Our job-coater customers keep asking for a painting robot that their own painter can teach. He takes hold of the gun, paints one part, and the machine repeats it. They have no programmers and the parts change daily. I want an overhead-mounted six-axis painting arm, so the booth floor stays free for the conveyor. Reckon on 60 a year.

It has to carry a 4 kg tool and make gun strokes at 1 m/s. The wrist should reach at least 1.8 m from the axis the arm turns about, and the whole arm needs 700 mm of height adjustment. Repeat within ±5 mm at the gun. While it's being taught, the arm should feel weightless and stay where he lets go, and nothing may drop if air or power fails. The booths are zone 2 for solvent, with 400 V three-phase and 7 bar air. It rides on the customer's bridge, which pushes it along: two flat rails, 850 mm between tread centres, laid out for stud rollers 90 mm across and 40 mm wide. The bridge carries one tonne. There's 1.5 m from the rail tread up to the roof beams, and only loose cables may go higher.

Aim for a build cost of €60,000. We're a machining and welding shop. Keep moulds and special tools under €20,000 altogether, and remember that our press brake can't fold a channel deeper than it is wide.

**Design reasoning**

**What the painter's hand asks for**

The machine has two lives. In replay it is a driven robot. In teaching, a person moves it, so friction, inertia and weight must all disappear while the joint positions are still recorded. A geared motor can't simply be pushed along: at 120:1 its rotor inertia feels 14,400 times larger. Sensing the hand's force and driving along with it would need live drives beside a painter. I release the drives instead.

Each axis has a servo motor with a brake, a 40:1 planetary reducer and a tooth clutch that springs engage and air releases. The absolute encoder sits on the arm side of the clutch, so it reads in both modes. If air fails, the springs couple the arm to braked motors.

**Height without hitting the roof**

A single telescopic stage with 700 mm of stroke would need a sleeve of about 830 + 700 = 1,530 mm, standing 1,520 mm over the rail tread. That is too high. Two stages of 400 mm give 800 mm of travel from a 1,230 mm sleeve, whose rim stands 1,220 mm over the tread.

The tubes are 280, 220 and 160 mm across with 10 mm walls. The inner one's 140 mm bore leaves room for a 100 mm ball-screw actuator, which lifts the inner stage. Three air cylinders of 80 mm bore lift the outer stage. Their rod sides give 3 × 4,536 mm² × 0.6 MPa × 0.9 = 7.3 kN against an estimated 5 kN. Two would give 4.9 kN.

Each stage runs on three ground rails between eccentric cam followers, and on an acetal glide ring at its top. Run right out, the stages are guided over 745 and 635 mm. With the bores at nominal size, the rings' 0.15 mm of play then adds up to 0.9 mm of height error at the wrist at full reach.

**Weight stays in the turret**

The arms are 1,000 and 1,200 mm long. With the upper arm 60° forward and the forearm level, the wrist reaches 866 + 1,200 = 2,066 mm.

A main drive weighs 9 kg. Hung at the elbow, it would load the shoulder with 9 × 9.81 × 1.0 × sin 60° = 76 N m. Three wrist drives of 3.5 kg at the wrist would add 124 N m to the elbow. So five drives sit between and on two 25 mm steel cheeks in the turret, and the waist drive sits in the base.

The waist turns on a bought slewing ring with a 90 mm bore for the lines. All three main axes use the same 750 W drive, at 2.39 N m × 120 × 0.88 = 250 N m. With some 65 kg m² estimated at full reach, the waist gets the wrist to 1 m/s in about 0.13 s.

**Floating the arm**

Counterweights lose quickly: the 4 kg tool alone, at 1,200 mm, needs 19 kg at 250 mm. Springs need adjusting by hand for every other gun. Two air cylinders of 80 mm bore push on pins in the shoulder and crank pulleys, each with 3.5 kN at 7 bar, on radii of 65 and 53 mm. A regulator sets each pressure by its joint's angle. I estimate that 4 kg at the tool flange needs 6.3 bar at worst. The wrist axes get no balancer.

**A rod to the elbow**

The elbow is worked by a parallelogram: a 210 mm crank on the shoulder axis, a rod, and a pin 210 mm ahead of the elbow. The forearm keeps its slope when the shoulder moves, so each balancer answers mainly to one angle.

The rod is forked to straddle the forearm. With the elbow 63° open from square, the drive's peak of 400 N m and the balancer's 3.5 kN × 53 mm = 186 N m act on 210 × cos 63° = 95 mm, which makes 6.2 kN. The 9.4 mm thread reliefs of the stainless stem and of the head below it then see 89 MPa. An aluminium stud seldom lasts at that, and a break drops the forearm, so the head is steel, 42CrMo4. The frame's threads stay aluminium and take the same pull, so the rod still needs a fatigue test. The crank pin is worse off: 6.2 kN × 8 mm bends its 12 mm neck at 290 MPa, before any notch. It must be recalculated for fatigue, and thickened if it fails.

**Three belt trains to the wrist**

Shafts would need bevel gears at the shoulder and elbow for all three axes, each pair with backlash. Toothed belts, 9 mm wide with carbon cord, pass both joints on double idlers and end on three concentric shafts. Mitre gears turn the corners to yaw and roll.

A 4 kg tool centred where the gun is clamped, 335 mm along the tool axis, needs 13.8 N m at pitch and 13.1 N m at yaw, before the hand's own weight. The ratings are 18 and 13.5 N m. Pitch peaks at 31.5 N m, which is 773 N on the 40.7 mm pulley radius. That leaves the slack side under 4 N of its 390 N strand tension, which any settling of the belt uses up. The peak must come down, or the tension go up with the bearings checked for it.

The belts also wind up, an estimated 0.6° under this gun. The controller adds that to the taught angles.

**Stock, plate and sheet for sixty a year**

Sixty sets don't repay castings. Base, turret and carriage are mainly S235 plate and tube, cut, milled, and welded where they needn't come apart.

The cost aim rules out carbon-fibre arms. The upper arm is an extruded 110 × 60 × 4 mm aluminium box. Peak drive and full balancer together make 629 N m, about 25 MPa of bending stress at its belt hatches. The aim also settles two drive sizes for six axes.

The forearm is 126 mm deep and 100 mm wide, more than the brake can fold, so two bent angles of 3 mm aluminium are welded along the bottom. Forks and wrist housings are milled or turned aluminium. The two turret covers are thermoformed from antistatic ABS, which needs only simple moulds.

**Lines, paint and solvent**

Supply lines hang in a U that takes up both strokes, then run down a duct to the base. Motor, signal and air lines and the gun hoses pass the hollow waist and twist there over ±120°. Paint runs in conductive PTFE-lined hose, and earth wires bond the plates, both arms and the gun. Bought electrical units are ordered to ATEX 3G and IP65. The signal board sits under a gasketed hood.

**Putting it together and changing belts**

The shoulder fork, crank and hubs go together first, then the cheeks with their taper rollers, the turret plate and slewing ring, the drives and balancers, the base, and the arms. The wrist head is built on the bench, each pulley slid in through its own window with its belt already on. The column stages and carriage come last, with each glide ring put in from above.

The shoulder hubs are hollow, so the shoulder pin can be pushed out through them to change a belt. Each long belt has its own tension lever.

**Check against the brief**

- Taught by the painter: not shown; the handle and the recording program are still to be made.
- 4 kg tool: to be tested. Yaw and the balancers have little reserve, and a full-weight tool will ring at stroke reversals. The controller must soften the reversals for it, which lengthens each stroke; by how much is still to be worked out. Failing that, the wrist belts must become wider and yaw's mitre gears larger.
- 1 m/s: met by the shoulder and elbow (2.1 and 2.5 m/s at 120°/s), and by the waist beyond 480 mm from its axis. Closer in, the waist alone is slower.
- Reach 1.8 m: met, 2,066 mm.
- Height 700 mm: met, 800 mm.
- ±5 mm: to be tested, since it rests on the wind-up correction. Under a full-weight tool that has 11 mm to make good at the gun's clamp (13.8 N m at 440 N m/rad), and more at the nozzle, so its error must be calculated.
- Weightless: missed at the wrist, which has no balancer, so the painter himself holds up to 13.8 N m of a full-weight tool there. Curing that takes a rotary air balancer each for pitch and yaw, pushing both ways, as a cylinder would stick at its dead centres. Their room in the turret must still be checked: are they worth their price to you? To be tested at the shoulder and elbow, where a 4 kg tool centred at the gun may need more than the 6.3 bar estimated for the flange. I must work that pressure out; if 7 bar can't cover it, the cylinders need a larger bore.
- Staying put: to be tested. The clutches close when the painter lets go of the handle's enabling switch, or when a balancer's pressure is off.
- Nothing drops: brakes, spring clutches, rod locks, burst valves and a safety nut are there; to be tested.
- Zone 2: to be tested. The bought electrical units are rated; the whole machine still needs assessment.
- 400 V and 7 bar: met by the 400 V servo drives and by the column, which lifts at 6 bar; open at the balancers.
- Rails: met for size, 850 mm between tread centres on 90 × 40 mm rollers, but missed for sideways guidance. The rollers have no flanges, so the bridge must also guide the carriage sideways. If it doesn't, 880 kg can leave the rails, so the carriage needs side rollers of its own, set to the rails' width. For that I need the rails' width from you, and how deep their flanks stand free. The model has neither these rollers nor the stronger end stops named below. They hold up its release, and so do the crank pin, the pitch belts' tension, the pricing, the belt maker's word on the main belts and your answers on the wrist's balancers and range.
- One tonne: met. The parts add up to about 880 kg, which leaves 120 kg. The first one gets weighed.
- 1.5 m headroom: met. The sleeve stands 1,220 mm high and the actuator's plug slightly higher.
- €60,000: not costed; the parts list must be priced before release. Shared drives, stock tube and plate serve it. The control cabinet and the teaching handle, without which nothing can be taught, aren't part of this design and still count toward it.
- €20,000 tooling: not costed. Only the covers need moulds, but the sleeve's welding jig counts too; both need quotes.

Limits, and weak spots to cure before release: the hose loop at the gun limits the wrist to about half its bare range of ±360°. Do your parts need more? Then the hoses must be led another way. The end stops suit hand-led or braking arms, not a full-speed crash. They must be resized for one, ½ × 65 × 2.09² = 142 J at the waist plus the drive's push, lest it tear the paint hoses. The buffers' stroke, and the pins and lug that bear it, are still to be worked out. The body's slots are open, so replay needs a shut, empty booth; the safety controller gives torque only behind shut doors, after a reset from outside. The main belts' 4.4 kN peak pull needs the belt maker's confirmation. A snapped belt parts the arm from its brake, so without his yes they must become wider, and the turret must make room for them.

design.py (build123d, millimetres) builds the pieces and their assembly, and ends with product, the parts list, where each made piece names the folder of its shop programs. Its other words: bodies: what moves as one, the first standing still; joins: how the copies of a body hold; joints: a tree, each at 0 in the pose drawn; stops: copies that meet at the end of a range; loops: pins that close a linkage; couples: gears, screws, belts and cables; order: each copy with the way it comes from, and how far; show: about six seconds of the product at work; stands: false if it is held, hung or bolted down; mounted: what a wall, door or bench holds; yearly: how many are made in a year; spec: the ratings, loads, sizes and flows of such a product; drives: what moves each axis; tools: tool points with their payload; harnesses: wires and cables with their ends, holds and runs, cut to length. Part 1 of 6:

FILE: design.py
"""Hand-taught six-axis painting robot, hanging from a two-stage telescopic column."""

from collections import defaultdict, namedtuple
from contextlib import contextmanager
from functools import cache
from math import acos, asin, atan2, cos, degrees, hypot, pi, radians, sin, sqrt, tan

from build123d import *


def polar(r, angle):
    return r * cos(radians(angle)), r * sin(radians(angle))


def circle_of(d, count, first=0):
    return [polar(d / 2, first + k * 360 / count) for k in range(count)]


def corners(x, y):
    return [(x, y), (-x, y), (-x, -y), (x, -y)]


# ---- Axes and pose. Heights count from the shoulder axis, widths from the arm's middle plane.
SHOULDER_HEIGHT = 1162.7  # over the arm's lowest point; the booth's floor lies some 900 lower
UPPER_ARM, FOREARM, CRANK_ARM = 1000, 1200, 210
WRIST_DROP, WRIST_OFFSET, HAND_RISE = 18, 101, 109
WAIST_ANGLE, LEAN, DROOP, PITCH_ANGLE, YAW_ANGLE = 27, 8, 2.5, 32, 30
WAIST_SWING, SHOULDER_SWING, ELBOW_UP, ELBOW_DOWN, WRIST_SWING = 120, 60, 60, 50, 360
STAGE_DOWN, LIFT_DOWN, COLUMN_STROKE = 80, 70, 400

# ---- Fits and threads
K6, SNUG, SLIP, PRESS, BOND = 0.01, 0.02, 0.03, 0.04, 0.1
PITCH_OF = {3: 0.5, 4: 0.7, 5: 0.8, 6: 1, 8: 1.25, 10: 1.5, 12: 1.75, 16: 2, 20: 2.5, 32: 1.5, 45: 1.5}
G_1_8, G_3_8 = (9.73, 0.907), (16.66, 1.337)  # diameter and pitch of the ISO 228 pipe threads G1/8 and G3/8
TAP_DRILL = {3: 2.5, 4: 3.3, 5: 4.2, 6: 5, 8: 6.8, 10: 8.5, 12: 10.2, 16: 14, 20: 17.5, 32: 30.5}
CLEAR = {3: 3.4, 4: 4.5, 5: 5.5, 6: 6.6, 8: 9, 10: 11, 12: 13.5, 16: 17.5}
CAP_HEAD = {3: (5.5, 2.5), 4: (7, 3), 5: (8.5, 4), 6: (10, 5), 8: (13, 6), 10: (16, 8), 12: (18, 10), 16: (24, 14), 20: (30, 17)}  # across, key
BUTTON_HEAD = {3: (5.7, 2), 4: (7.6, 2.5), 5: (9.5, 3), 6: (10.5, 4), 8: (14, 5)}

# ---- Carriage and column
CARRIAGE_Z, CARRIAGE, CARRIAGE_T = 2320, (780, 1080), 20  # the duct stays under the plate at the top of both strokes
CARRIAGE_WINDOWS, LINE_WINDOW = [((20, 390), (400, 180)), ((0, -420), (440, 120))], ((-280, 290), (78, 56))
ROOF_MOUNTS = {"roof": (320, 0, 90), "roof hoses": (-303, 450, 0), "roof cables": (-259, 450, 0)}  # x, y and turn
LEGS, LEG, LEG_WALL, LEG_Z = corners(320, 470), 120, 10, 1700
BRACKET, BRACKET_T, TRACK_ROLLER = (140, 90), 10, (90, 40)
LEG_PLATE_H, LEG_BOLTS = 200, [(x, z) for x in (-16, 16) for z in (30, 62, 94)] + [(-40, 165), (40, 165)]
LEG_BLOCK, LEG_BLOCK_WALL, LEG_RIBS, LEG_RIB, LEG_JACK_Z = (50, 100, 190), 6, (45, 145), 10, 80
SOLE, SOLE_SCREWS = (130, 170, 8), [(0, -35), (0, 35)]
SLEEVE_D, OUTER_D, INNER_D, TUBE_WALL = 280, 220, 160, 10  # the two larger are cylinder tubes, bought honed to H8
SLEEVE_SEAT = SLEEVE_D + 0.4  # milled, to suit the tube as measured; a jig holds the sleeve plumb for welding
OUTER_Z, INNER_Z = (1160, 2460), (700, 1900)  # run out, the inner stage is guided over 635, and the outer ring stays 40 over the sleeve's weld
GLIDE_H, GLIDE_WALL, GLIDE_PLAY, GLIDE_SPLIT, GLIDE_SUNK = 40, 15, 0.15, 10, 3  # each ring sits on a turned seat, and is put in from the top
SLEEVE_Z = (1600, OUTER_Z[1] + GLIDE_H + COLUMN_STROKE - STAGE_DOWN + 10)  # run in, the glide ring stays 10 under the rim
GLIDE_CARRIER_SCREWS, OUTER_CAP_SCREWS = (circle_of(d - TUBE_WALL, 6, 47) for d in (INNER_D, OUTER_D))
RAIL_BAR, RAIL_W, RAIL_H, RAIL_LENGTH, RAIL_SCREWS = 20, 19.6, 14, 800, range(40, 800, 60)  # the flanks are induction hardened and ground
INNER_RAIL_Z, OUTER_RAIL_Z = 800, 1255
RAIL_RELIEF = (12, 0.5)  # a rail sits on the round tube by the two edges of this groove
ARM_ANGLES, BETWEEN_ARMS = (77, 197, 317), (17, 137, 257)
GUIDE_ROLLER, GUIDE_STUD = (16, 11), (9, 7, 16)  # cam follower KRE 16: its eccentric collar sets it to the rail without play
CARRIER, CARRIER_RISE, CARRIER_SCREWS = (80, 66, 12), 55, [(-30, 0), (30, 0)]
CARRIER_BOSS, CARRIER_HOLE, CARRIER_FLOOR = (24.8, 14.5), 25, 9  # two bosses reach through the tube's wall
CARRIER_FLAT = (CARRIER[0] + 2, 1)  # length and depth of the milled flat on which a carrier is clamped to its tube
CARRIER_ROLLERS = [(0, way * (RAIL_W + GUIDE_ROLLER[0]) / 2) for way in (-1, 1)]
GREASE_RISE = 25  # a screw closes each of three greasing holes, this far over the outer tube's end
SPIDER_T, SPIDER_HUB, SPIDER_HOLE, SPIDER_ARM, LIFT_CIRCLE = 20, 135, 206, (265, 80), 225  # the torch-cut hole stands 3 back from the tube's bore
LIFT_BARREL, LIFT_SCREWS, LIFT_BORE, LIFT_ROD, ROD_LOCK, LIFT_HEAD = (93, 680), corners(36, 36), 80, 25, 150, 45  # ISO 15552
ROD_PAD, ROD_PAD_SCREWS, ROD_THREAD = (80, 80, 20), corners(28, 28), (20, 1.5)
LIFT_TURNS = (-90, 90, 0)  # each cylinder's port looks toward its hose
TRANSDUCER, TRANSDUCER_SCREWS = (430, 24, 16), [(-200, 0), (200, 0)]
ACTUATOR, ACTUATOR_SCREWS, OUTER_CAP_T = (100, 800), circle_of(80, 4, 45), 12
ACTUATOR_Z = OUTER_Z[1] - 4  # it hangs from the cap's spigot
HANGER_D, HANGER_Z, HANGER_HEAD = 25, 745, (34, 3)  # the pin through the inner tube and the actuator's eye
LIFT_BOX, LIFT_BOX_AT, LIFT_BOX_SCREWS = (220, 160, 630), (-15, -245), corners(80, 55)
FOOT_D, FOOT_T, FOOT_TOP, FOOT_TOP_T, FOOT_CORE, FOOT_WALL, GUSSET_T, FOOT_BOLTS = 190, 12, 180, 15, 50, 5, 10, circle_of(146, 4)
FOOT_CORNER, TUBE_FLANGE_T, TUBE_FLANGE_BOLTS = 8, 10, corners(72, 72)
DUCT, DUCT_AT, DUCT_T, DUCT_FOOT_T = (90, 60, 1050), (-212, 35), 3, 12
DUCT_HOLE_Z, DUCT_SLOTS, DUCT_SCREWS = 200, (500, 690, 880), [(-20, 8), (20, 8)]
STRIP, STRIP_Z, STRIP_X, STRIP_SCREWS = (20, 6, 530), 270, -30, (25, 265, 505)
LOOP_BRACKET, LOOP_TIE, LOOP_Z = (90, 50), 70, 960  # cables and hoses hang in a U between duct and carriage

# ---- Base
BASE_Z, BASE_TOP, BASE_T, SKIN_T = 330, 590, 30, 3
BASE_R, BASE_SIDE, BASE_BACK, BASE_BACK_HALF = 182, 212, 287, 107
REAR_SKIN_WEB = 2 * (BASE_BACK_HALF - SKIN_T * tan(radians(22.5)))
BRIM_R, BRIM_BEVEL, BRIM_BLEND, TAIL = 245, 6, 30, (325, 130)
POST_D, POSTS = 50, [(105, 95), (105, -95), (-110, -148), (-5, 148), (-240, 75), (-240, -75)]
SKIN_ANGLES, SKIN_SIDE_X, SKIN_BACK_Y, SKIN_SCREW_DROP = (-75, -25, 25, 75), -190, (-70, 70), 12
WAIST_DRIVE_ANGLE, WAIST_SLIDE = 135, 1  # the drive slides in a slot, and a jack screw sets its mesh
JACK_BLOCK, JACK_BLOCK_AT, JACK_BLOCK_SCREWS = (12, 44, 20), 54, [(0, -14), (0, 14)]
ENCODER_HOLE, ENCODER_HOLE_D = (0, 78), 56  # from the waist drive; its encoder is plugged through it
MOTOR_CAP, MOTOR_CAP_SCREWS = (100, 140, 70), [(-43, -63), (43, 63)]
GLANDS, HOSE_PORTS = [(-55, -118), (-88, -82)], [(-12, -145), (20, -140), (62, 128)]
SOCKET_BOX, SOCKET_BOX_AT, SOCKET_BOX_SCREWS, SOCKET, SOCKETS = (82, 116, 40), (-212, -82), [(14, 0), (-14, 0)], (73, 43, 6), [(0, -30), (0, 30)]
SHELF_X, SHELF_Y, SHELF_T, SHELF_SCREWS = (-520, -293), (-165, 120), 8, [(-308, y) for y in (-90, 0, 90)]
VALVE_BOX, VALVE_BOX_AT, VALVE_BOX_SCREWS = (150, 175, 110), (-432, -66), corners(62, 75)
PUMP_D, PUMP_LENGTH, PUMP_AT, PUMP_SCREWS = 156, 200, (-405, 0, 167), corners(48, 62)
BASE_EARTH, DUCT_MOUNTS = (-150, -105), (260, 600, 945)
FLOOR_EARTH, TAIL_BOND, SHELF_BONDS = (-75, -115), (-300, 45), [(-440, 50), (-500, 60)]  # studs in and under the base, and under and on the shelf
HANDLE_NECK, HANDLE_NECK_AT = (16, BASE_T + 4), (22, -38)  # the socket box's outlet for the teaching handle's line reaches through the top plate
DECK_MOUNTS = {"power": (-150, -45, 20), "signal": (-150, 10, -5), "air": (60, 40, -45)}  # x, y and direction of the ties where the waist's twist begins
PAINT_PORTS, PAINT_PORT_H = [(-470, -120), (-496, -95), (-470, -92)], 45

# ---- Waist
GEAR_MODULE, RING_TEETH, PINION_TEETH, BACKLASH, WAIST_BACKLASH = 2.5, 90, 30, 0.12, 0.04
WAIST_BORE, RACE_D, INNER_BOLTS, OUTER_BOLTS = 90, 150, circle_of(120, 8, 22.5), circle_of(185, 8, 22.5)
RING_D, RING_H, RING_FACE, RING_SEAT = 210, 50, (6, 36), 2  # both rings lie in milled recesses
COMB, COMB_SCREWS = (124, 72, 10), [(-53, 0), (53, 0)]
COMB_HOLES = {"power": ((-6, -15), 18), "signal": ((11, 13), 15.5), "air": ((24, -10), 9), "gun": ((-23, 8), 18.5)}

# ---- Turret and covers
TURRET_Z, TURRET_T, TURRET_R = 250, 25, 205
NECK_T, NECK_H, NECK_SCREWS = 2, 75, range(-168, 169, 56)
LUG, LUG_ANGLE = (36, 40, 72), -64
LUG_FOOT, LUG_SEAT, LUG_SCREWS = (80, 22), 6, [(142, 0), (182, 0)]  # its foot lies in a slot of the turret plate
STOP_SEAT, STOP_HEAD, BUFFER = (18, 22), 23, (20, 40, 26)  # the buffer's bore, diameter and length
BUFFER_PIN = BUFFER[0] + 0.5  # stretches the buffer, so that it grips
WAIST_BUFFERS = [polar(228, LUG_ANGLE + way * (WAIST_SWING + 11)) for way in (1, -1)]
DRUM_R, DRUM_TANGENT, BODY_TOP, BODY_HALF, BODY_BACK, BACK_R = 235, 30, 248, 283, 272, 190
FRONT_FACET, REAR_FACET = ((92, 278), (252, 150)), ((-160, 274), (-282, 177))
COVER_T, COVER_DRAFT, COVER_EDGE, SEAM_GAP = 3, 3, 40, 0.5
NECK_WRAP = 360 - 2 * degrees(asin((LUG[1] / 2 + SEAM_GAP) / TURRET_R))  # the ring is open at the lug
SLOT_HALF, SLOT_TOP, NOTCH_HALF, NOTCH_TOP, REAR_SLOT_HALF, REAR_SLOT_TOP = 40, 212, 95, -118, 74, -55
BEADS, BEAD_R, BEAD_DEPTH = (175, 50, -75), 20, 2
KNOB_D, KNOB_Y, KNOB_ANGLE = 40, 76, -26
TRIM_R, NECK_GAP, DOWEL = 8.5, 4, (8, 24)
CHEEK_IN, CHEEK_OUT, CHEEK_R, CHEEK_HEEL = 76, 101, 222, (-168, -206)
CHEEK_TOP, CHEEK_BOLTS, CHEEK_DOWELS, CABLE_NOTCH = (-190, 95), (-150, -85, 80), (-175, -68), (90, 50)
COVER_POST, POST_BOLTS, POST_SCREWS = (40, 20, 100), (-31, -19), (20, 88)
COVER_POSTS = [(DRUM_TANGENT, 103, 0), (-75, 0, 0.25)]  # normal's angle, shift along the skin, sag of the drum
REAR_SCREWS = (150, -15)
LINER_R, LINER_ANGLES, LINER_T, LINER_SCREWS = (75, 220), (-42, 48), 2, [polar(100, -25), polar(100, 30), polar(208, 0)]
SHOULDER_BUFFERS, CRANK_BUFFERS = [polar(110, 166), polar(110, 14)], [polar(95, 85), polar(130, -74.5)]  # met 1 degree past each range
OPEN_STOP, FOLD_STOP = 165, 133  # buffers on crank and forearm: the elbow opens 63 degrees from square, and folds 59

# ---- Drives
Drive = namedtuple("Drive", "name square bolt screw nose_d nose_l clutch_l shaft shaft_l key encoder_d encoder_l flange_l reducer_l "
                            "motor motor_l motor_corner motor_bolt motor_screw pilot motor_shaft ratio")
MAIN = Drive("Main", 92, 112, 6, 80, 32, 36, 20, 77, 6, 76, 14, 10, 110, 80, 144, 100, 90, 5, 70, 19, 40)
SMALL = Drive("Wrist", 72, 89, 5, 58, 52, 8, 14, 87, 5, 56, 12, 7, 55, 60, 104, 79, 70, 4, 50, 14, 40)
MOTOR_FLANGE, PULLEY_GAP, DRIVE_WINDOW = 8, 2, 96
TENSION_SEAT, TENSION_COLLAR, TENSION_ECCENTRIC = 88, (98, 7), 0.8
Belting = namedtuple("Belting", "pitch under back width")
MAIN_BELT, WRIST_BELT = Belting(8, 0.686, 2.6, 21), Belting(8, 0.686, 2.2, 9)  # 8M with carbon cord; the narrow one works at 1400 N
GROOVE_R, GROOVE_DEPTH, GROOVE_FLARE, TIP_R = 2.65, 3.6, 9, 0.9  # the 8M groove of ISO 13050
BIG_TEETH, MOTOR_TEETH, IDLER_TEETH, WRIST_MOTOR_TEETH, WRIST_TEETH = 72, 24, 24, 22, 32
MAIN_DRIVES = {-1: (190.2, 171), 1: (219.5, 136)}  # by side: centre distance for belts of 784 and 840, and direction
MAIN_TURNS = {-1: 24, 1: 0}  # the shoulder drive's flange lies along the fork when that is swung right back
WRIST_CENTRES = 148  # belts of 480
WRIST_DRIVES = {"pitch": (1, 86), "yaw": (-1, 86), "roll": (-1, 117)}  # side, direction
LANES = {"pitch": (22.5, 17, 28), "yaw": (0, 5.5, -5.5), "roll": (-22.5, -17, -28)}  # idler, upper arm belt, motor and forearm belts
IDLER_W, IDLER_RIB, SPACER_L, SHIM = 20.4, 1.2, 6.1, (15, 21, 0.5)
Flanging = namedtuple("Flanging", "d boss bore screws")  # a loose belt flange: its boss is screwed into a recess in the pulley's face
IDLER_FLANGE, WRIST_FLANGE, MOTOR_PULLEY_FLANGE = Flanging(67, 50, 31, circle_of(43, 3, 30)), Flanging(85, 70, 54, circle_of(63, 3, 30)), 59
FLANGE_RIM, FLANGE_BOSS = 0.8, 2.2
TO_FLANGE = 4.7  # from the middle of a wrist belt
ROLLER_D, ROLLER_W, ROLLER_HUB = 50, 10, 20
LEVER, LEVER_ASIDE, LEVER_JACK = (60, 20, 8), 10.5, (5, 25)  # a tension lever; its screw takes up 8 of a belt's length, and 3 give the pretension of 390 N
ANVIL = (LEVER[0] / 2, -20)  # from the lever's pivot: the pin that its screw bears on
Tensioner = namedtuple("Tensioner", "pivot turn facing lane sides")  # sides: where each lever stands beside its belt
TENSIONERS = {"upper arm": Tensioner((-19, -170), 90, 1, 1, {"pitch": 1, "yaw": -1, "roll": -1}),
              "forearm": Tensioner((1030, -28), 0, -1, 2, {"pitch": 1, "yaw": 1, "roll": -1})}

# ---- Shoulder hubs and balancers
HUB_FACE, HUB_FLANGE, HUB_PILOT, HUB_SCREWS, HUB_DOWELS = 62, (90, 13), (40, 3), circle_of(70, 6), circle_of(70, 2, 90)
HUB_BORE, HUB_NUT = 21, (45, 65, 12)  # the shoulder pin is pushed out through the hubs to change a belt; KMK 9, M45 x 1.5
HOUSING_D, HOUSING_Y, HOUSING_FLANGE, HOUSING_SCREWS = 95, (77, 123), (135, 10), circle_of(115, 6)
Locking = namedtuple("Locking", "bore d length screw count")  # a keyless locking assembly, whose screws draw two slit cones together
HUB_LOCK, HUB_LOCK_Y, SHAFT_LOCK, SHAFT_LOCK_WEB = Locking(40, 65, 32, 6, 8), 137, Locking(20, 38, 21, 5, 4), 2.5
PULLEY_Y, MAIN_BELT_Y, SETTING_HOLE = (128, 157), 131, 6.1
PULLEY_DISC, CRANK_ENDS, CRANK_PIN_SEAT = (66, 3), (48, 19), 18
BALANCER_Y, BALANCER_EYE, BALANCER_POST_D = 210, 16, 44
BALANCER_POSTS = {-1: (225, 232), 1: (241, 230)}  # by side: radius and direction
BALANCER_PINS = {-1: (65, BALANCER_POSTS[-1][1]), 1: (53, 45)}  # by side: radius, and angle on the pulley
BALANCER_STROKE, BALANCER_BODY, BALANCER_ROD_OUT, BALANCER_SCREWS = {-1: 50, 1: 90}, 54, 10, corners(36, 36)  # ISO 21287, bore 80
BALANCER_FOOT, BALANCER_NOSE, EYE_R, EYE_BUSH = (92, 8, 25), 19, 14, (16, 18, 15)  # foot: square, plate and height of its eye
BALANCER_SHUT = {side: BALANCER_FOOT[2] + BALANCER_BODY + stroke + BALANCER_ROD_OUT + BALANCER_NOSE for side, stroke in BALANCER_STROKE.items()}
BEARINGS = {"32009": (45, 75, 20), "3202": (15, 35, 15.9), "6002": (15, 32, 9), "16006": (30, 55, 9), "6811": (55, 72, 9), "6807": (35, 47, 7),
            "6805": (25, 37, 7), "6902": (15, 28, 7), "6803": (17, 26, 5), "6802": (15, 24, 5), "6900": (10, 22, 6), "6000": (10, 26, 8)}
END_WASHER = (18, 2.5)

# ---- Air and signals in the turret
BOARD, BOARD_AT, BOARD_SCREWS, BOARD_RISE = (70, 100, 1.6), (148, 30), corners(30, 45), 8
BOARD_HOOD, BOARD_ROOM = (96, 126, 20), (76, 106, 17)  # closes the board in, to IP65
GASKET_SHEET, BOARD_GASKET = 1.5, 1.2  # the hood's gasket, free and squeezed
BOARD_HOOD_SCREWS = [(x, y) for x in (-43, 43) for y in (-50, 0, 50)]
BOARD_SOCKETS, BOARD_SOCKET_H = [(x, y) for y in (-32, -10, 12) for x in (-22, 0, 22) if x >= 0 or y < 0], 20  # J1 to J8, M8 to IEC 61076-2-104
VALVE_BLOCK, VALVE_BLOCK_AT, VALVE_BLOCK_SCREWS = (70, 70, 40), (150, 15), [(-25, 0), (25, 0)]
REGULATOR, REGULATOR_AT, REGULATOR_SCREWS = 44, (95, -135), [(-16, -16), (16, 16)]
TANK, TANK_AT = (64, 110), (1, -182)
TIE_MOUNT, TIE_MOUNTS, NOTCH_MOUNTS, EARTH_AT = (22, 14, 8), [(100, 140), (-140, 220)], (-10, 20), (-75, 200)
HOSE_CLAMP, HOSE_CLAMP_RISE, HOSE_CLAMP_SCREWS, HOSE_BUNDLE, HOSE_EXIT = (40, 20, 40), 27, (-14, 14), 17, (-245, -30)
CHEEK_BOND, ARM_BOND, FORE_BOND = (-256, 100), (-42, -640), (45, 22)  # studs of the wire that earths the arms and the gun

# ---- Arms
ARM_DEPTH, ARM_WIDTH, ARM_WALL, ARM_ENDS = 110, 60, 4, (-215, -800)
PRONG_IN, PRONG_OUT, FORK_SLOT, ELBOW_SLOT, TENON, TUNNEL = 34.5, 46, 190, 170, 60, (80, 46, 9.5)
TUNNEL_DEPTH, TENON_PLAY = TENON + 31, 0.3  # adhesive fills the play
STACK_HALF = 36.55  # three idler bearings, four spacers and two shims, which are chosen to leave the fork's bearings 0.05 of end play
ARM_SCREWS = [(x, z) for x in (-45.5, 45.5) for z in (ARM_ENDS[0] - 12, ARM_ENDS[0] - 48, ARM_ENDS[1] + 12, ARM_ENDS[1] + 48)]
ARM_FRONT_SCREWS = [(y, ARM_ENDS[0] - 19) for y in (-13, 13)]
ARM_PLUGS = [(x, -730) for x in (-20, 0, 20)]  # screws that close the threads for the user's hose clips
FORK_PLUGS = [(0, -845), (-20, -905), (0, -905), (20, -905), (0, -938), (20, -938)]
ARM_LID, ARM_LID_Z, ARM_LID_SCREWS, ARM_HATCH = (440, 48, 2), -510, range(-200, 201, 100), (76, 36)
FORE_WIDTH, FORE_T, FORE_BOTTOM, FORE_TOP, FORE_HEEL = 100, 3, -72, 54, -34
FORE_LID_X, FORE_LID_H, FORE_LID_SCREWS, LID_SCREW_DROP = (225, 1109), 22, range(10, 880, 85), 12
FORE_PLUGS, PLUG_WASHER = (-160, -75), (4.3, 9, 0.8)  # the row of screws goes on toward the elbow; washers keep these clear of the fork
HEEL_ANGLES, CLINCH_HOLE = (196, 232), 5.4
PIN_SEAT, CAP_FLANGE, CAP_SCREWS = 20, (50, 7), circle_of(40, 3, 30)
ELBOW_EYE, ELBOW_BACK, ELBOW_CAP_FACE, ROLLER_PIN_D = 35, 90, 59, 10
ELBOW_SEAT, ELBOW_FLANGE, ELBOW_SCREWS, ELBOW_WASHER = 36, 76, circle_of(64, 3, 30), (42, 2.5)
ROD_HALF, ROD_LIMB, ROD_T, ROD_STEM_D = 135, 20, 20, 16
ROD_BOOT_Z, ROD_CROTCH, ROD_BAR, ROD_FOOT = (-223, -320), -385, -675, -966
ROD_EYE, ROD_EYE_REACH = (12, 32, 16), 50  # ISO 12240-4 series K, M12
ROD_STEM_TOP, ROD_STEM_THREAD, ROD_STEM_FLATS = -63, 31, 13  # the upper eye is turned into line on this thread, and locked by a nut
ROD_WASHER = (13, 24, 2.5)
ROD_PIN_D, ROD_PIN_HALF = PIN_SEAT - 0.05, ROD_HALF - ROD_EYE[2] / 2 - ROD_WASHER[2]
HOSE_TUBE_D, HOSE_TUBE_WALL, HOSE_TUBE_X, HOSE_TUBE_Z, HOSE_CLIPS, CLIP_SCREWS = 30, 1.5, (135, 1110), -108, (160, 570, 1010), (-12, 12)
ARM_CLAMPS = ((-500, 35), (-720, 0))  # height, and slant toward the hose loop
EARTH_CLIP, EARTH_CLIP_X, EARTH_CLIP_STUD = (10, 1), 180, 26  # a band round the hose tube, on bare metal: width and thickness, place, height of its stud
HANDLE_SOCKET, HANDLE_SOCKET_AT, HANDLE_SOCKET_SCREWS = (44, 36, 18), (900, -45), [(0, -13), (0, 13)]  # on the forearm's far side
HANDLE_TIES = (290, 470, 650, 800)

HEAD_R, HEAD_BACK, HEAD_TENON, HEAD_SCREWS = 54, 55, 35, [(-72, z) for z in (-26, 26)]
HEAD_BORES = {"pitch": (91, 11), "yaw": (89, -21), "roll": (87, -40)}  # diameter and floor of each pulley's room; a bearing plate lies on the first two floors
HEAD_WINDOWS, HEAD_WINDOW, HEAD_WINDOW_DEPTH = [(20, 38), (-13.5, 11), (-40, -20)], (92, 8.5), 85  # each passes one pulley with its belt on
WRIST_CAP_SEAT, WRIST_CAP_SCREWS, CARTRIDGE_SCREWS, CARTRIDGE_FACE, PLATE_LIP = 34, circle_of(46, 8, 22.5), circle_of(99, 6, 30), 56, 1.5
PITCH_NOSE, PITCH_PILOT, PITCH_SHOULDER, PITCH_PULLEY_SCREWS, PITCH_SCREW_SEAT = 10.5, 38, 37.5, circle_of(46, 6), 62.5
DRUM_D, DRUM_BORE, DRUM_Y, DRUM_PILOT = 100, 88, (64, 135), 65
DRUM_SCREWS, DRUM_LID_SCREWS = [polar(37, a) for a in (-20, 35, 90, 145, 200)], circle_of(94, 4, 45)
NECK_SEAT, NECK_FLANGE_SCREWS, YAW_BEARINGS = 44, circle_of(52, 4, 45), (44, 59)
HAND_D, HAND_HALF, HAND_BORE, HAND_PILOT = 68, 30, 44, 34
YAW_HUB_SCREWS, HAND_SCREWS = circle_of(44, 4, 45), circle_of(56, 4, 45)
FLANGE_FACE, FLANGE_SCREWS = 67, circle_of(30, 6)  # face 42, spigot 20 h7, six M6
Mitre = namedtuple("Mitre", "module teeth face bore hub boss back pin_at")
BIG_MITRE, SMALL_MITRE = Mitre(2, 30, 8, 17, 30, 28, 44, 38), Mitre(1.5, 20, 6, 10, 20, 12.8, 25, 20.5)
CROSS_PIN, YAW_HEX = 4, 15  # a spring pin drives each solid shaft; a bonded hexagon drives each hollow one, and a screw's dog point keeps it on
YAW_SEAL, ROLL_SEAL, WRIST_CAP_HOLE = (28, 37, 4), (18, 24, 3), 9
YAW_PIN_Y, ROLL_PIN_Y, TO_WINDOWS = 5, -36.2, 216  # turned so far, by whole teeth, dog screw and pin face the head's windows
YAW_TUBE, TUBE_BEARINGS, ROLL_BEARINGS, BUSH, SHAFT_GAP, LID_T = (-24.5, 75), (PITCH_NOSE, 51), (25, 50), (10, 12, 9), 12, 4

# ---- Gun
STEM_FLANGE_FACE, STEM_PIN_AT, STEM_D, STEM_END, PEG_D, PEG_AT, PEG_TILT, PEG_LENGTH = 90, 78, 18, 360, 10, 185, 10, 250
STEM_SEAT, STEM_FLAT = 16, 6.5  # the gun's clamp stops at this seat's shoulder, and its screws bear on the flat
PEG_BLOCK, PEG_ROOT, PEG_PIN_AT = (30, -17, 45), 15, 32  # the peg's holder: square, and from where to where along the peg
PEG_FLAT, PEG_DETENT = (3.5, 60), 20  # the handle's key flat, and the cross hole for its catch
GUN_CLAMP, GUN_CLAMP_X, GUN_SCREWS, GUN_SET_SCREWS = (50, 45, 40), 335, [(-14, 15), (14, -15)], (-12, 12)
GUN_BODY, GUN_X, GUN_Z, GUN_TIP = (105, 44, 50), 290, 45, 440
HOOD_CUFF = (44, 49, 10)
HOOD = [(112, -60, 22, 34), (134, -115, 24, 40), (175, -88, 28, 42), (250, -108, 76, 52), (284, -110, 98, 56), (312, -76, 104, 56),
        (355, -72, 102, 54), (388, -28, 98, 46), (408, 21, 69, 24)]  # x, bottom, top, half width

# ---- Frames of the links as they stand
SHOULDER = Pos(0, 0, SHOULDER_HEIGHT)
BASE = SHOULDER * Rot(0, 0, WAIST_ANGLE)
UPPER = SHOULDER * Rot(0, -LEAN, 0)
CRANK = SHOULDER * Rot(0, DROOP, 0)
ROD = CRANK * Pos(CRANK_ARM, 0, 0) * Rot(0, -LEAN - DROOP, 0)
FORE = UPPER * Pos(0, 0, -UPPER_ARM) * Rot(0, LEAN + DROOP, 0)
WRIST = FORE * Pos(FOREARM, 0, -WRIST_DROP)
PITCH = WRIST * Rot(0, -PITCH_ANGLE, 0)
YAW = PITCH * Pos(0, WRIST_OFFSET, 0) * Rot(0, 0, YAW_ANGLE)
HAND = YAW * Pos(0, 0, HAND_RISE)
FLIP = Rot(180, 0, 0)
FORE_TAPER = degrees(atan2(FORE_TOP + WRIST_DROP - HEAD_R, FOREARM - HEAD_BACK))
FORE_LID = Pos(0, 0, FORE_TOP) * Rot(0, FORE_TAPER, 0) * Pos(FORE_LID_X[0], 0, 0)
WAIST_DRIVE = Rot(0, 0, WAIST_DRIVE_ANGLE) * Pos(GEAR_MODULE * (RING_TEETH + PINION_TEETH) / 2, 0, 0)
LUG_SIDE, NECK_SIDE = Rot(0, 0, LUG_ANGLE), Rot(0, 0, LUG_ANGLE + 180)
ON_FLOOR, HANGING = (Align.CENTER, Align.CENTER, Align.MIN), (Align.CENTER, Align.CENTER, Align.MAX)
SIDES = (-1, 1)


# ======== Places. A hole's or a screw's place has its z pointing out of the work.

def above(points, z):
    return [Pos(x, y, z) for x, y in points]


def below(points, z):
    return [Pos(x, y, z) * FLIP for x, y in points]


def across(side, out=0, at=(0, 0), turn=0):
    """On an axis parallel to the shoulder's, through (x, z): z points away from the middle plane, x is turned toward +z."""
    return Pos(at[0], side * out, at[1]) * Rot(-90 * side, 0, 0) * Rot(0, 0, -side * turn)


def radial(r, angle, z):
    """On a cylinder about z, pointing outward."""
    return Rot(0, 0, angle) * Pos(r, 0, z) * Rot(0, 90, 0)


def within(frame, spots):
    return [frame * spot for spot in spots]


def skin_screws(r):
    z = BASE_TOP - SKIN_SCREW_DROP
    return [radial(r, a, z) for a in SKIN_ANGLES] + [across(side, r, (SKIN_SIDE_X, z)) for side in SIDES]


def back_screws(x):
    return [Pos(0, y, 0) * radial(x, 180, BASE_TOP - SKIN_SCREW_DROP) for y in SKIN_BACK_Y]


def on_cheeks(xs):
    return [(x, side * (CHEEK_IN + CHEEK_OUT) / 2) for side in SIDES for x in xs]


def cover_posts(side):
    """Where the posts stand on a cheek; their +x face carries the front cover."""
    return [Rot(0, -angle, 0) * across(side, CHEEK_OUT, (DRUM_R - COVER_T - sag, shift)) for angle, shift, sag in COVER_POSTS]


def front_cover_screws():
    return [post * radial(COVER_T + sag, 0, z) for side in SIDES for post, (_, _, sag) in zip(cover_posts(side), COVER_POSTS) for z in POST_SCREWS]


def rear_cover_screws():
    return [Pos(0, side * (CHEEK_IN + CHEEK_OUT) / 2, 0) * radial(BODY_BACK, 180, z) for side in SIDES for z in REAR_SCREWS]


def lid_screws(out, row=FORE_LID_SCREWS):
    return [across(side, out, (x, -LID_SCREW_DROP)) for side in SIDES for x in row]


def rail_screws(d, angles, z):
    return [radial(d / 2, a, z + s) for a in angles for s in RAIL_SCREWS]


def tension_seat(side):
    """Beside a main drive's axis, so that its ring stands at half of its throw."""
    reach, angle = MAIN_DRIVES[side]
    return polar(reach, angle + degrees(TENSION_ECCENTRIC / reach))


def lever_place(arm, y=0):
    pivot, turned, facing = TENSIONERS[arm][:3]
    return across(facing, facing * y, pivot, turned)


def tension_pins(arm):
    """The pivot of an arm's three tension levers, and the anvil of their screws."""
    return [(p.X, p.Z) for p in (lever_place(arm).position, (lever_place(arm) * Pos(*ANVIL)).position)]


def arm_front_screws(x):
    return [Pos(0, y) * radial(x, 0, z) for y, z in ARM_FRONT_SCREWS]


def carrier_places(d, angles, z):
    return [radial(d / 2 - CARRIER_FLAT[1], a, z + CARRIER_RISE) for a in angles]


# ======== Features that many pieces have

def drill(spots, d, depth):
    with Locations(*spots):
        Cylinder(d / 2, depth, align=HANGING, mode=Mode.SUBTRACT)


def tap(spots, d, depth):
    """A blind thread; its core hole runs three pitches further."""
    drill(spots, d, depth)
    drill(spots, TAP_DRILL[d], depth + 3 * PITCH_OF[d])


def counterbore(spots, d, depth, sunk=None):
    drill(spots, CLEAR[d], depth)
    drill(spots, CAP_HEAD[d][0] + 1, sunk or d + 0.5)


def countersink(spots, d, depth, sunk=0):
    """For ISO 10642 heads."""
    drill(spots, CLEAR[d], depth)
    with Locations(*spots):
        Cone(0.5 * d, 1.12 * d + sunk, 0.62 * d + sunk, align=HANGING, mode=Mode.SUBTRACT)


def spin(points):
    with BuildSketch(Plane.XZ, mode=Mode.PRIVATE) as half:
        Polygon(*points, align=None)
    revolve(half.sketch, Axis.Z)


def turn(start, outside, bore=(), edge=0.5):
    """A stepped round body from z = start. Each step is (diameter, the z at which it ends); outer corners are chamfered."""
    def stairs(steps):
        return [p for (d, z), z0 in zip(steps, [start] + [z for _, z in steps]) for p in (Vector(d / 2, z0), Vector(d / 2, z))]
    ring = stairs(outside) + stairs(bore or [(0, outside[-1][1])])[::-1]
    points = []
    for before, here, after in zip(ring[-1:] + ring, ring, ring[1:] + ring[:1]):
        back, on = before - here, after - here
        size = min(edge, 0.4 * back.length, 0.4 * on.length)
        points += [here + back.normalized() * size, here + on.normalized() * size] if size and here.X and on.cross(back).Z > 0 else [here]
    spin([(p.X, p.Y) for p in points])


def stud(d, shoulder, end):
    """The steps of a thread that stands out from a shoulder, with its relief (DIN 76)."""
    relief = (round(d - 1.5 * PITCH_OF[d], 1), 2 * PITCH_OF[d])
    return [(relief[0], shoulder + relief[1]), (d, end)] if end > shoulder else [(d, shoulder - relief[1]), (relief[0], shoulder)]


def housed(size):
    """A bearing's seat in its housing, N7, and its width."""
    _, d, width = BEARINGS[size]
    return d - (SNUG if d > 30 else K6), width


def keyway_reach(d, width):
    """DIN 6885: from the axis to the floor of the hub's keyway."""
    return d / 2 + {5: 2.3, 6: 2.8}[width]


def keyway(d, width):
    Box(keyway_reach(d, width), width, 1000, align=(Align.MIN, Align.CENTER, Align.CENTER), mode=Mode.SUBTRACT)


def cross_holes(d, heights, depth=None):
    drill([radial(d / 2, 0, z) for z in heights], CROSS_PIN, depth or d)


def spanner_flats(size, z0, z1):
    with Locations(*[radial(size / 2, a, (z0 + z1) / 2) for a in (0, 180)]):
        Box(z1 - z0, 60, 20, align=ON_FLOOR, mode=Mode.SUBTRACT)


def pulley_d(belting, teeth):
    return round(teeth * belting.pitch / pi - 2 * belting.under, 2)


def groove_side(belting, teeth, inset=0):
    """One side of a groove that opens toward +x: its floor, the flank's two ends, and the middle and end of the tip's round."""
    rim = pulley_d(belting, teeth) / 2
    centre, along, into = Vector(rim - GROOVE_DEPTH + GROOVE_R, 0), Vector(*polar(1, GROOVE_FLARE)), Vector(*polar(1, GROOVE_FLARE + 90))
    start = centre + into * (GROOVE_R + TIP_R)
    tip = start + along * (sqrt((rim - TIP_R + SNUG) ** 2 - start.dot(into) ** 2) - start.dot(along))
    round_tip = [tip + polar(TIP_R + inset, a) for a in (GROOVE_FLARE - 90, -40, 0)]
    return [(p.X, p.Y) for p in (centre - (GROOVE_R - inset, 0), centre + into * (GROOVE_R - inset), *round_tip)]


def grooves(belting, teeth, z0, z1):
    floor, *side = groove_side(belting, teeth)
    other = [(x, -y) for x, y in side]
    with BuildSketch(mode=Mode.PRIVATE) as gap:
        with BuildLine():
            ThreePointArc(side[0], floor, other[0])
            for foot, *tip in (side, other):
                Line(foot, tip[0])
                ThreePointArc(*tip)
            Polyline(side[-1], (side[-1][0] + 1, 0), other[-1])
        make_face()
    extrude([Pos(0, 0, z0) * Rot(0, 0, (k + 0.5) * 360 / teeth) * gap.face() for k in range(teeth)], z1 - z0, dir=(0, 0, 1), mode=Mode.SUBTRACT)


def hex_seat(z0, z1):
    """Six flats on a hollow shaft, with a corner toward +x."""
    with BuildSketch(Plane.XY.offset(z0), mode=Mode.PRIVATE) as waste:
        Circle(BIG_MITRE.bore / 2 + 1)
        RegularPolygon(YAW_HEX / 2, 6, major_radius=False, mode=Mode.SUBTRACT)
    extrude(waste.sketch, z1 - z0, mode=Mode.SUBTRACT)


def hex_bore():
    with BuildSketch(mode=Mode.PRIVATE) as bore:
        RegularPolygon(YAW_HEX / 2 + SNUG, 6, major_radius=False)
    extrude(bore.sketch, 100, both=True, mode=Mode.SUBTRACT)


def tooth_half_angle(module, teeth, r, backlash):
    """Of a 20 degree involute tooth at radius r, in degrees."""
    involute = lambda a: tan(a) - a
    pitch_r = module * teeth / 2
    return degrees((pi * module / 2 - backlash) / 2 / pitch_r + involute(radians(20)) - involute(acos(min(1, pitch_r * cos(radians(20)) / r))))


def spur_teeth(module, teeth, z0, z1):
    radii = [module * (teeth / 2 + h) for h in (-1.25, -0.8, -0.4, 0, 0.5, 1.1)]
    flank = [polar(r, tooth_half_angle(module, teeth, r, WAIST_BACKLASH) - 180 / teeth) for r in radii]
    other = [(x, -y) for x, y in flank]
    with BuildSketch(mode=Mode.PRIVATE) as gap:
        with BuildLine():
            Spline(*flank)
            Line(flank[-1], other[-1])
            Spline(*other)
            Line(flank[0], other[0])
        make_face()
    extrude([Pos(0, 0, z0) * Rot(0, 0, (k + 0.5) * 360 / teeth) * gap.face() for k in range(teeth)], z1 - z0, dir=(0, 0, 1), mode=Mode.SUBTRACT)


def channel(width, height, t):
    """The section of a bent U that stands on y = 0; inner radius t."""
    with BuildSketch(mode=Mode.PRIVATE) as u:
        Rectangle(width, height, align=(Align.CENTER, Align.MIN))
        fillet(u.vertices().group_by(Axis.Y)[0], 2 * t)
        with Locations((0, t)):
            RectangleRounded(width - 2 * t, 2 * height, t, align=(Align.CENTER, Align.MIN), mode=Mode.SUBTRACT)
    return u.sketch


def box_tube(width, depth, wall, length):
    with BuildPart() as tube:
        with BuildSketch():
            RectangleRounded(width, depth, wall)
            Rectangle(width - 2 * wall, depth - 2 * wall, mode=Mode.SUBTRACT)
        extrude(amount=length)
    return tube.part


# ======== Carriage and column

def make_carriage_plate():
    with BuildPart() as plate:
        with BuildSketch():
            RectangleRounded(*CARRIAGE, 15)
            Circle(SLEEVE_SEAT / 2, mode=Mode.SUBTRACT)
            for at, size in [*CARRIAGE_WINDOWS, LINE_WINDOW]:
                with Locations(at):
                    RectangleRounded(*size, 10, mode=Mode.SUBTRACT)
        extrude(amount=CARRIAGE_T)
        for angle in ARM_ANGLES:
            drill(within(Rot(0, 0, angle) * Pos(LIFT_CIRCLE, 0), above(LIFT_SCREWS, CARRIAGE_T)), CLEAR[10], CARRIAGE_T)
        drill(within(Pos(*LIFT_BOX_AT), above(LIFT_BOX_SCREWS, CARRIAGE_T)), CLEAR[8], CARRIAGE_T)
        tap(above([at[:2] for at in ROOF_MOUNTS.values()], CARRIAGE_T), 4, 10)
    return plate.part


def leg_bolts(out):
    return [across(side, out, at) for side in SIDES for at in LEG_BOLTS]


def make_carriage_leg():
    with BuildPart() as leg:
        add(box_tube(LEG, LEG, LEG_WALL, CARRIAGE_Z - LEG_Z))
        drill(leg_bolts(LEG / 2), 10, LEG_WALL)
    return leg.part


def make_leg_plate():
    with BuildPart() as plate:
        with BuildSketch():
            Rectangle(LEG, LEG_PLATE_H, align=(Align.CENTER, Align.MIN))
        extrude(amount=BRACKET_T)
        drill(above(LEG_BOLTS, BRACKET_T), CLEAR[10], BRACKET_T)
    return plate.part


def make_leg_block():
    """Stiffens a leg's inner side, and carries the jack bolt by which the carriage is lined up."""
    with BuildPart() as block:
        add(box_tube(*LEG_BLOCK[:2], LEG_BLOCK_WALL, LEG_BLOCK[2]))
        drill([radial(LEG_BLOCK[0] / 2, 180, LEG_JACK_Z)], 10, LEG_BLOCK_WALL)
    return block.part


def make_leg_rib():
    depth, width, _ = LEG_BLOCK
    with BuildPart() as rib:
        with BuildSketch():
            Rectangle(depth + LEG_RIB, width + 2 * LEG_RIB, align=(Align.MAX, Align.CENTER))
            Rectangle(depth, width + 2 * SEAM_GAP, align=(Align.MAX, Align.CENTER), mode=Mode.SUBTRACT)
        extrude(amount=BRACKET_T)
    return rib.part


def make_roller_bracket():
    half = LEG / 2 + BRACKET_T
    with BuildPart() as bracket:
        with Locations((0, 0, -half)):
            add(box_tube(*BRACKET, BRACKET_T, 2 * half))
        drill([radial(BRACKET[0] / 2, 0, 0)], 20.5, BRACKET_T)
        drill([across(-1, BRACKET[1] / 2, at) for at in SOLE_SCREWS], 8, BRACKET_T)
    return bracket.part


def make_bracket_sole():
    with BuildPart() as sole:
        with BuildSketch():
            RectangleRounded(*SOLE[:2], 5)
        extrude(amount=SOLE[2])
        drill(above(SOLE_SCREWS, SOLE[2]), CLEAR[8], SOLE[2])
    return sole.part


def make_sleeve():
    with BuildPart() as sleeve:
        turn(SLEEVE_Z[0], [(SLEEVE_D, SLEEVE_Z[1])], [(SLEEVE_D - 2 * TUBE_WALL, SLEEVE_Z[1])], edge=0)
        carrier_seats(SLEEVE_D, BETWEEN_ARMS, SLEEVE_Z[0])
    return sleeve.part


def carrier_seats(d, angles, z):
    for place in carrier_places(d, angles, z):
        with Locations(place):
            Box(CARRIER_FLAT[0], CARRIER[1], CARRIER[2], align=ON_FLOOR, mode=Mode.SUBTRACT)
        drill(within(place, above(CARRIER_ROLLERS, 0)), CARRIER_HOLE, 2 * TUBE_WALL)
        drill(within(place, above(CARRIER_SCREWS, 0)), 8, 2 * TUBE_WALL)


def grease_holes():
    return [radial(OUTER_D / 2, a, OUTER_Z[0] + GREASE_RISE) for a in BETWEEN_ARMS]


def make_outer_tube():
    with BuildPart() as tube:
        turn(OUTER_Z[0], [(OUTER_D, OUTER_Z[1])], [(OUTER_D - 2 * TUBE_WALL, OUTER_Z[1])], edge=0)
        carrier_seats(OUTER_D, ARM_ANGLES, OUTER_Z[0])
        drill(rail_screws(OUTER_D, BETWEEN_ARMS, OUTER_RAIL_Z), 6, 2 * TUBE_WALL)
        drill(grease_holes(), 5, 2 * TUBE_WALL)
        tap(above(OUTER_CAP_SCREWS, OUTER_Z[1]), 5, 14)
    return tube.part


def make_inner_tube():
    with BuildPart() as tube:
        turn(INNER_Z[0], [(INNER_D, INNER_Z[1])], [(INNER_D - 2 * TUBE_WALL, INNER_Z[1])], edge=0)
        drill(rail_screws(INNER_D, ARM_ANGLES, INNER_RAIL_Z), 6, 2 * TUBE_WALL)
        tap(above(GLIDE_CARRIER_SCREWS, INNER_Z[1]), 5, 14)
        drill([radial(INNER_D / 2, 0, HANGER_Z)], HANGER_D, INNER_D)
    return tube.part


def make_hanger_pin():
    """The robot hangs on it from the actuator's eye; it is fitted and inspected from outside"""
    end = INNER_D / 2
    with BuildPart() as pin:
        turn(-end - 0.2, [(HANGER_D - BOND, end), (HANGER_HEAD[0], end + HANGER_HEAD[1])], edge=1)
        tap(below([(0, 0)], -end - 0.2), 8, 20)
    return pin.part


def glide_seat(guide_d):
    return guide_d - 2 * TUBE_WALL - 2 * GLIDE_WALL


def glide_screws(guide_d, out):
    return [radial(glide_seat(guide_d) / 2 + out, a, GLIDE_H / 2) for a in ARM_ANGLES]


def glide_ring(guide_d):
    """Guides a tube's top end in the next larger tube. It is split, so that warmth doesn't take up its play"""
    seat = glide_seat(guide_d)
    with BuildPart() as ring:
        turn(0, [(seat + 2 * GLIDE_WALL - GLIDE_PLAY, GLIDE_H)], [(seat + 0.1, GLIDE_H)], edge=1)
        with Locations((seat / 2, 0)):
            Box(seat / 2, GLIDE_SPLIT, 2 * GLIDE_H, mode=Mode.SUBTRACT)
        countersink(glide_screws(guide_d, GLIDE_WALL), 6, 30, sunk=GLIDE_SUNK)
    return ring.part


def make_outer_glide_ring():
    return glide_ring(SLEEVE_D)


def make_inner_glide_ring():
    return glide_ring(OUTER_D)


def make_glide_carrier():
    """The inner glide ring's seat. It finds its place in the honed bore before it is screwed to the raw tube's end"""
    with BuildPart() as carrier:
        turn(0, [(glide_seat(OUTER_D), GLIDE_H)], [(INNER_D - 2 * TUBE_WALL - 5, GLIDE_H)], edge=1)
        drill(above(GLIDE_CARRIER_SCREWS, GLIDE_H), CLEAR[5], GLIDE_H)
        tap(glide_screws(OUTER_D, 0), 6, 10)
    return carrier.part


def make_guide_rail():
    with BuildPart() as rail:
        Box(RAIL_H, RAIL_W, RAIL_LENGTH, align=ON_FLOOR)
        with Locations((-RAIL_H / 2, 0)):
            Box(2 * RAIL_RELIEF[1], RAIL_RELIEF[0], RAIL_LENGTH, align=ON_FLOOR, mode=Mode.SUBTRACT)
        countersink(rail_screws(RAIL_H, [0], 0), 6, RAIL_H)
    return rail.part


def make_roller_carrier():
    """Holds a pair of rollers against the two flanks of a rail."""
    d, length = CARRIER_BOSS
    with BuildPart() as carrier:
        with BuildSketch():
            RectangleRounded(*CARRIER[:2], 6)
        extrude(amount=CARRIER[2])
        with Locations(*CARRIER_ROLLERS):
            Cylinder(d / 2, length, align=HANGING)
        drill(above(CARRIER_ROLLERS, CARRIER[2]), GUIDE_STUD[0] + SNUG, CARRIER[2] + length)
        drill(above(CARRIER_ROLLERS, CARRIER[2]), 18, CARRIER[2] + length - CARRIER_FLOOR)
        drill(above(CARRIER_SCREWS, CARRIER[2]), CLEAR[8], CARRIER[2])
    return carrier.part


def make_spider():
    with BuildPart() as spider:
        with BuildSketch() as outline:
            Circle(SPIDER_HUB)
            with PolarLocations(SPIDER_ARM[0] / 2, 3, ARM_ANGLES[0]):
                Rectangle(*SPIDER_ARM)
            fillet([v for v in outline.vertices() if abs(v.Y) > 1], 10)
            Circle(SPIDER_HOLE / 2, mode=Mode.SUBTRACT)
        extrude(amount=SPIDER_T)
        for angle in ARM_ANGLES:
            drill(within(Rot(0, 0, angle) * Pos(LIFT_CIRCLE, 0), above(ROD_PAD_SCREWS, SPIDER_T)), CLEAR[8], SPIDER_T)
    return spider.part


def make_rod_pad():
    with BuildPart() as pad:
        Box(*ROD_PAD, align=ON_FLOOR)
        Hole(ROD_THREAD[0] / 2)
        drill(above(ROD_PAD_SCREWS, ROD_PAD[2]), 8, ROD_PAD[2])
    return pad.part


def make_outer_cap():
    """A cup, centred in the outer tube's honed bore. It seats the outer glide ring and carries the lift actuator"""
    bore, bottom = OUTER_D - 2 * TUBE_WALL, ACTUATOR_Z - OUTER_Z[1]
    with BuildPart() as cap:
        turn(bottom, [(bore - BOND, 0), (glide_seat(SLEEVE_D), GLIDE_H)], [(44, bottom + OUTER_CAP_T), (bore - 5, GLIDE_H)], edge=1)
        drill(above(ACTUATOR_SCREWS, bottom + OUTER_CAP_T), CLEAR[8], OUTER_CAP_T)
        drill(above(OUTER_CAP_SCREWS, GLIDE_H), CLEAR[5], GLIDE_H)
        tap(glide_screws(SLEEVE_D, 0), 6, 10)
    return cap.part


FOOT_H = INNER_Z[0] - BASE_TOP - FOOT_T - FOOT_TOP_T - TUBE_FLANGE_T


def make_foot_flange():
    with BuildPart() as flange:
        Cylinder(FOOT_D / 2, FOOT_T, align=ON_FLOOR)
        drill(above(FOOT_BOLTS, FOOT_T), CLEAR[16], FOOT_T)
    return flange.part


def make_foot_core():
    return box_tube(FOOT_CORE, FOOT_CORE, FOOT_WALL, FOOT_H)


def make_foot_gusset():
    with BuildPart() as gusset:
        with BuildSketch():
            Polygon((FOOT_CORE / 2, 0), (FOOT_D / 2 - 2, 0), (FOOT_TOP / 2 - 25, FOOT_H), (FOOT_CORE / 2, FOOT_H), align=None)
        extrude(amount=GUSSET_T)
    return gusset.part

def make_foot_top():
    with BuildPart() as plate:
        with BuildSketch():
            RectangleRounded(FOOT_TOP, FOOT_TOP, FOOT_CORNER)
        extrude(amount=FOOT_TOP_T)
        drill(above(TUBE_FLANGE_BOLTS, FOOT_TOP_T), 12, FOOT_TOP_T)
    return plate.part


def make_tube_flange():
    with BuildPart() as plate:
        with BuildSketch():
            RectangleRounded(FOOT_TOP, FOOT_TOP, FOOT_CORNER)
            Circle(INNER_D / 2 - 2 * TUBE_WALL, mode=Mode.SUBTRACT)
        extrude(amount=TUBE_FLANGE_T)
        drill(above(TUBE_FLANGE_BOLTS, TUBE_FLANGE_T), CLEAR[12], TUBE_FLANGE_T)
    return plate.part


def duct_mounts():
    """Inside the duct: the hoses are tied to one side, and the cables to the other."""
    return {(z, line): radial(DUCT_T - DUCT[0] / 2, 180 * k, z) * Rot(0, 0, 90) for k, line in enumerate(("hoses", "cables")) for z in DUCT_MOUNTS}


def make_cable_duct():
    width, depth, height = DUCT
    with BuildPart() as duct:
        extrude(Pos(0, -depth / 2) * channel(width, depth, DUCT_T), height)
        drill([across(-1, depth / 2, (0, DUCT_HOLE_Z))], 60, DUCT_T)
        with BuildSketch(Plane.YZ.offset(width / 2)):
            with Locations(*[(4, z) for z in DUCT_SLOTS]):
                SlotOverall(80, 30, rotation=90)
        extrude(amount=-DUCT_T, mode=Mode.SUBTRACT)
        drill([across(-1, depth / 2, (STRIP_X, STRIP_Z + z)) for z in STRIP_SCREWS], 3, DUCT_T)
        drill(duct_mounts().values(), 3, DUCT_T)  # for tie mounts
    return duct.part


def make_duct_foot():
    with BuildPart() as foot:
        with BuildSketch():
            with Locations((0, -2)):
                RectangleRounded(DUCT[0] + 6, DUCT[1] + 6, 5)
        extrude(amount=DUCT_FOOT_T)
        drill(above(DUCT_SCREWS, DUCT_FOOT_T), CLEAR[8], DUCT_FOOT_T)
    return foot.part


def make_loop_bracket():
    with BuildPart() as bracket:
        Box(*LOOP_BRACKET, DUCT_T, align=(Align.MIN, Align.CENTER, Align.MAX))
        drill([Pos(LOOP_TIE, 0)], 3, DUCT_T)
    return bracket.part


def make_wear_strip():
    with BuildPart() as strip:
        with BuildSketch():
            Rectangle(STRIP[0], STRIP[2], align=(Align.CENTER, Align.MIN))
        extrude(amount=STRIP[1])
        countersink(above([(0, y) for y in STRIP_SCREWS], STRIP[1]), 3, STRIP[1])
    return strip.part


# ======== Base

def base_plan(grow=0):
    """Round in front, with bevelled corners behind."""
    slant = grow * tan(radians(22.5))
    half = [(0, BASE_R + grow), (-BASE_SIDE - slant, BASE_R + grow), (-BASE_BACK - grow, BASE_BACK_HALF + slant)]
    with BuildSketch(mode=Mode.PRIVATE) as plan:
        Polygon(*half, *[(x, -y) for x, y in half[::-1]], align=None)
        fillet(plan.vertices().group_by(Axis.X)[0], SKIN_T + grow)
        Circle(BASE_R + grow)
    return plan.sketch


def make_bottom_plate():
    top = BASE_Z + BASE_T
    with BuildPart() as plate:
        with BuildSketch(Plane.XY.offset(BASE_Z)) as outline:
            Circle(BRIM_R)
            half = [(0, BASE_R + 12), (-BASE_SIDE - 8, BASE_R + 12), (-TAIL[0], TAIL[1] - 20)]
            Polygon(*half, *[(x, -y) for x, y in half[::-1]], align=None)
            fillet(outline.vertices().filter_by_position(Axis.X, -BASE_SIDE, 0), BRIM_BLEND)
            Circle(WAIST_BORE / 2, mode=Mode.SUBTRACT)
            with Locations(WAIST_DRIVE):
                SlotCenterToCenter(2 * WAIST_SLIDE, MAIN.nose_d + SLIP, mode=Mode.SUBTRACT)
        extrude(amount=BASE_T)
        chamfer(plate.faces().sort_by(Axis.Z)[-1].outer_wire().edges(), BRIM_BEVEL)
        drill(below([(0, 0)], BASE_Z), RACE_D + BOND, RING_SEAT)
        drill([WAIST_DRIVE * Pos(*ENCODER_HOLE, top)], ENCODER_HOLE_D, BASE_T)
        tap(within(WAIST_DRIVE * Pos(JACK_BLOCK_AT, 0), above(JACK_BLOCK_SCREWS, top)), 6, 12)
        tap(within(WAIST_DRIVE, above(circle_of(MAIN.bolt, 4, 45), top)), MAIN.screw, 18)
        drill(above(INNER_BOLTS, top), CLEAR[10], BASE_T)
        counterbore(below(POSTS, BASE_Z), 12, BASE_T)
        drill(below(WAIST_BUFFERS, BASE_Z), STOP_SEAT[0], BASE_T)
        tap(above(SHELF_SCREWS, top), 8, 16)
        tap(above([FLOOR_EARTH], top) + below([TAIL_BOND], BASE_Z), 4, 10)
    return plate.part
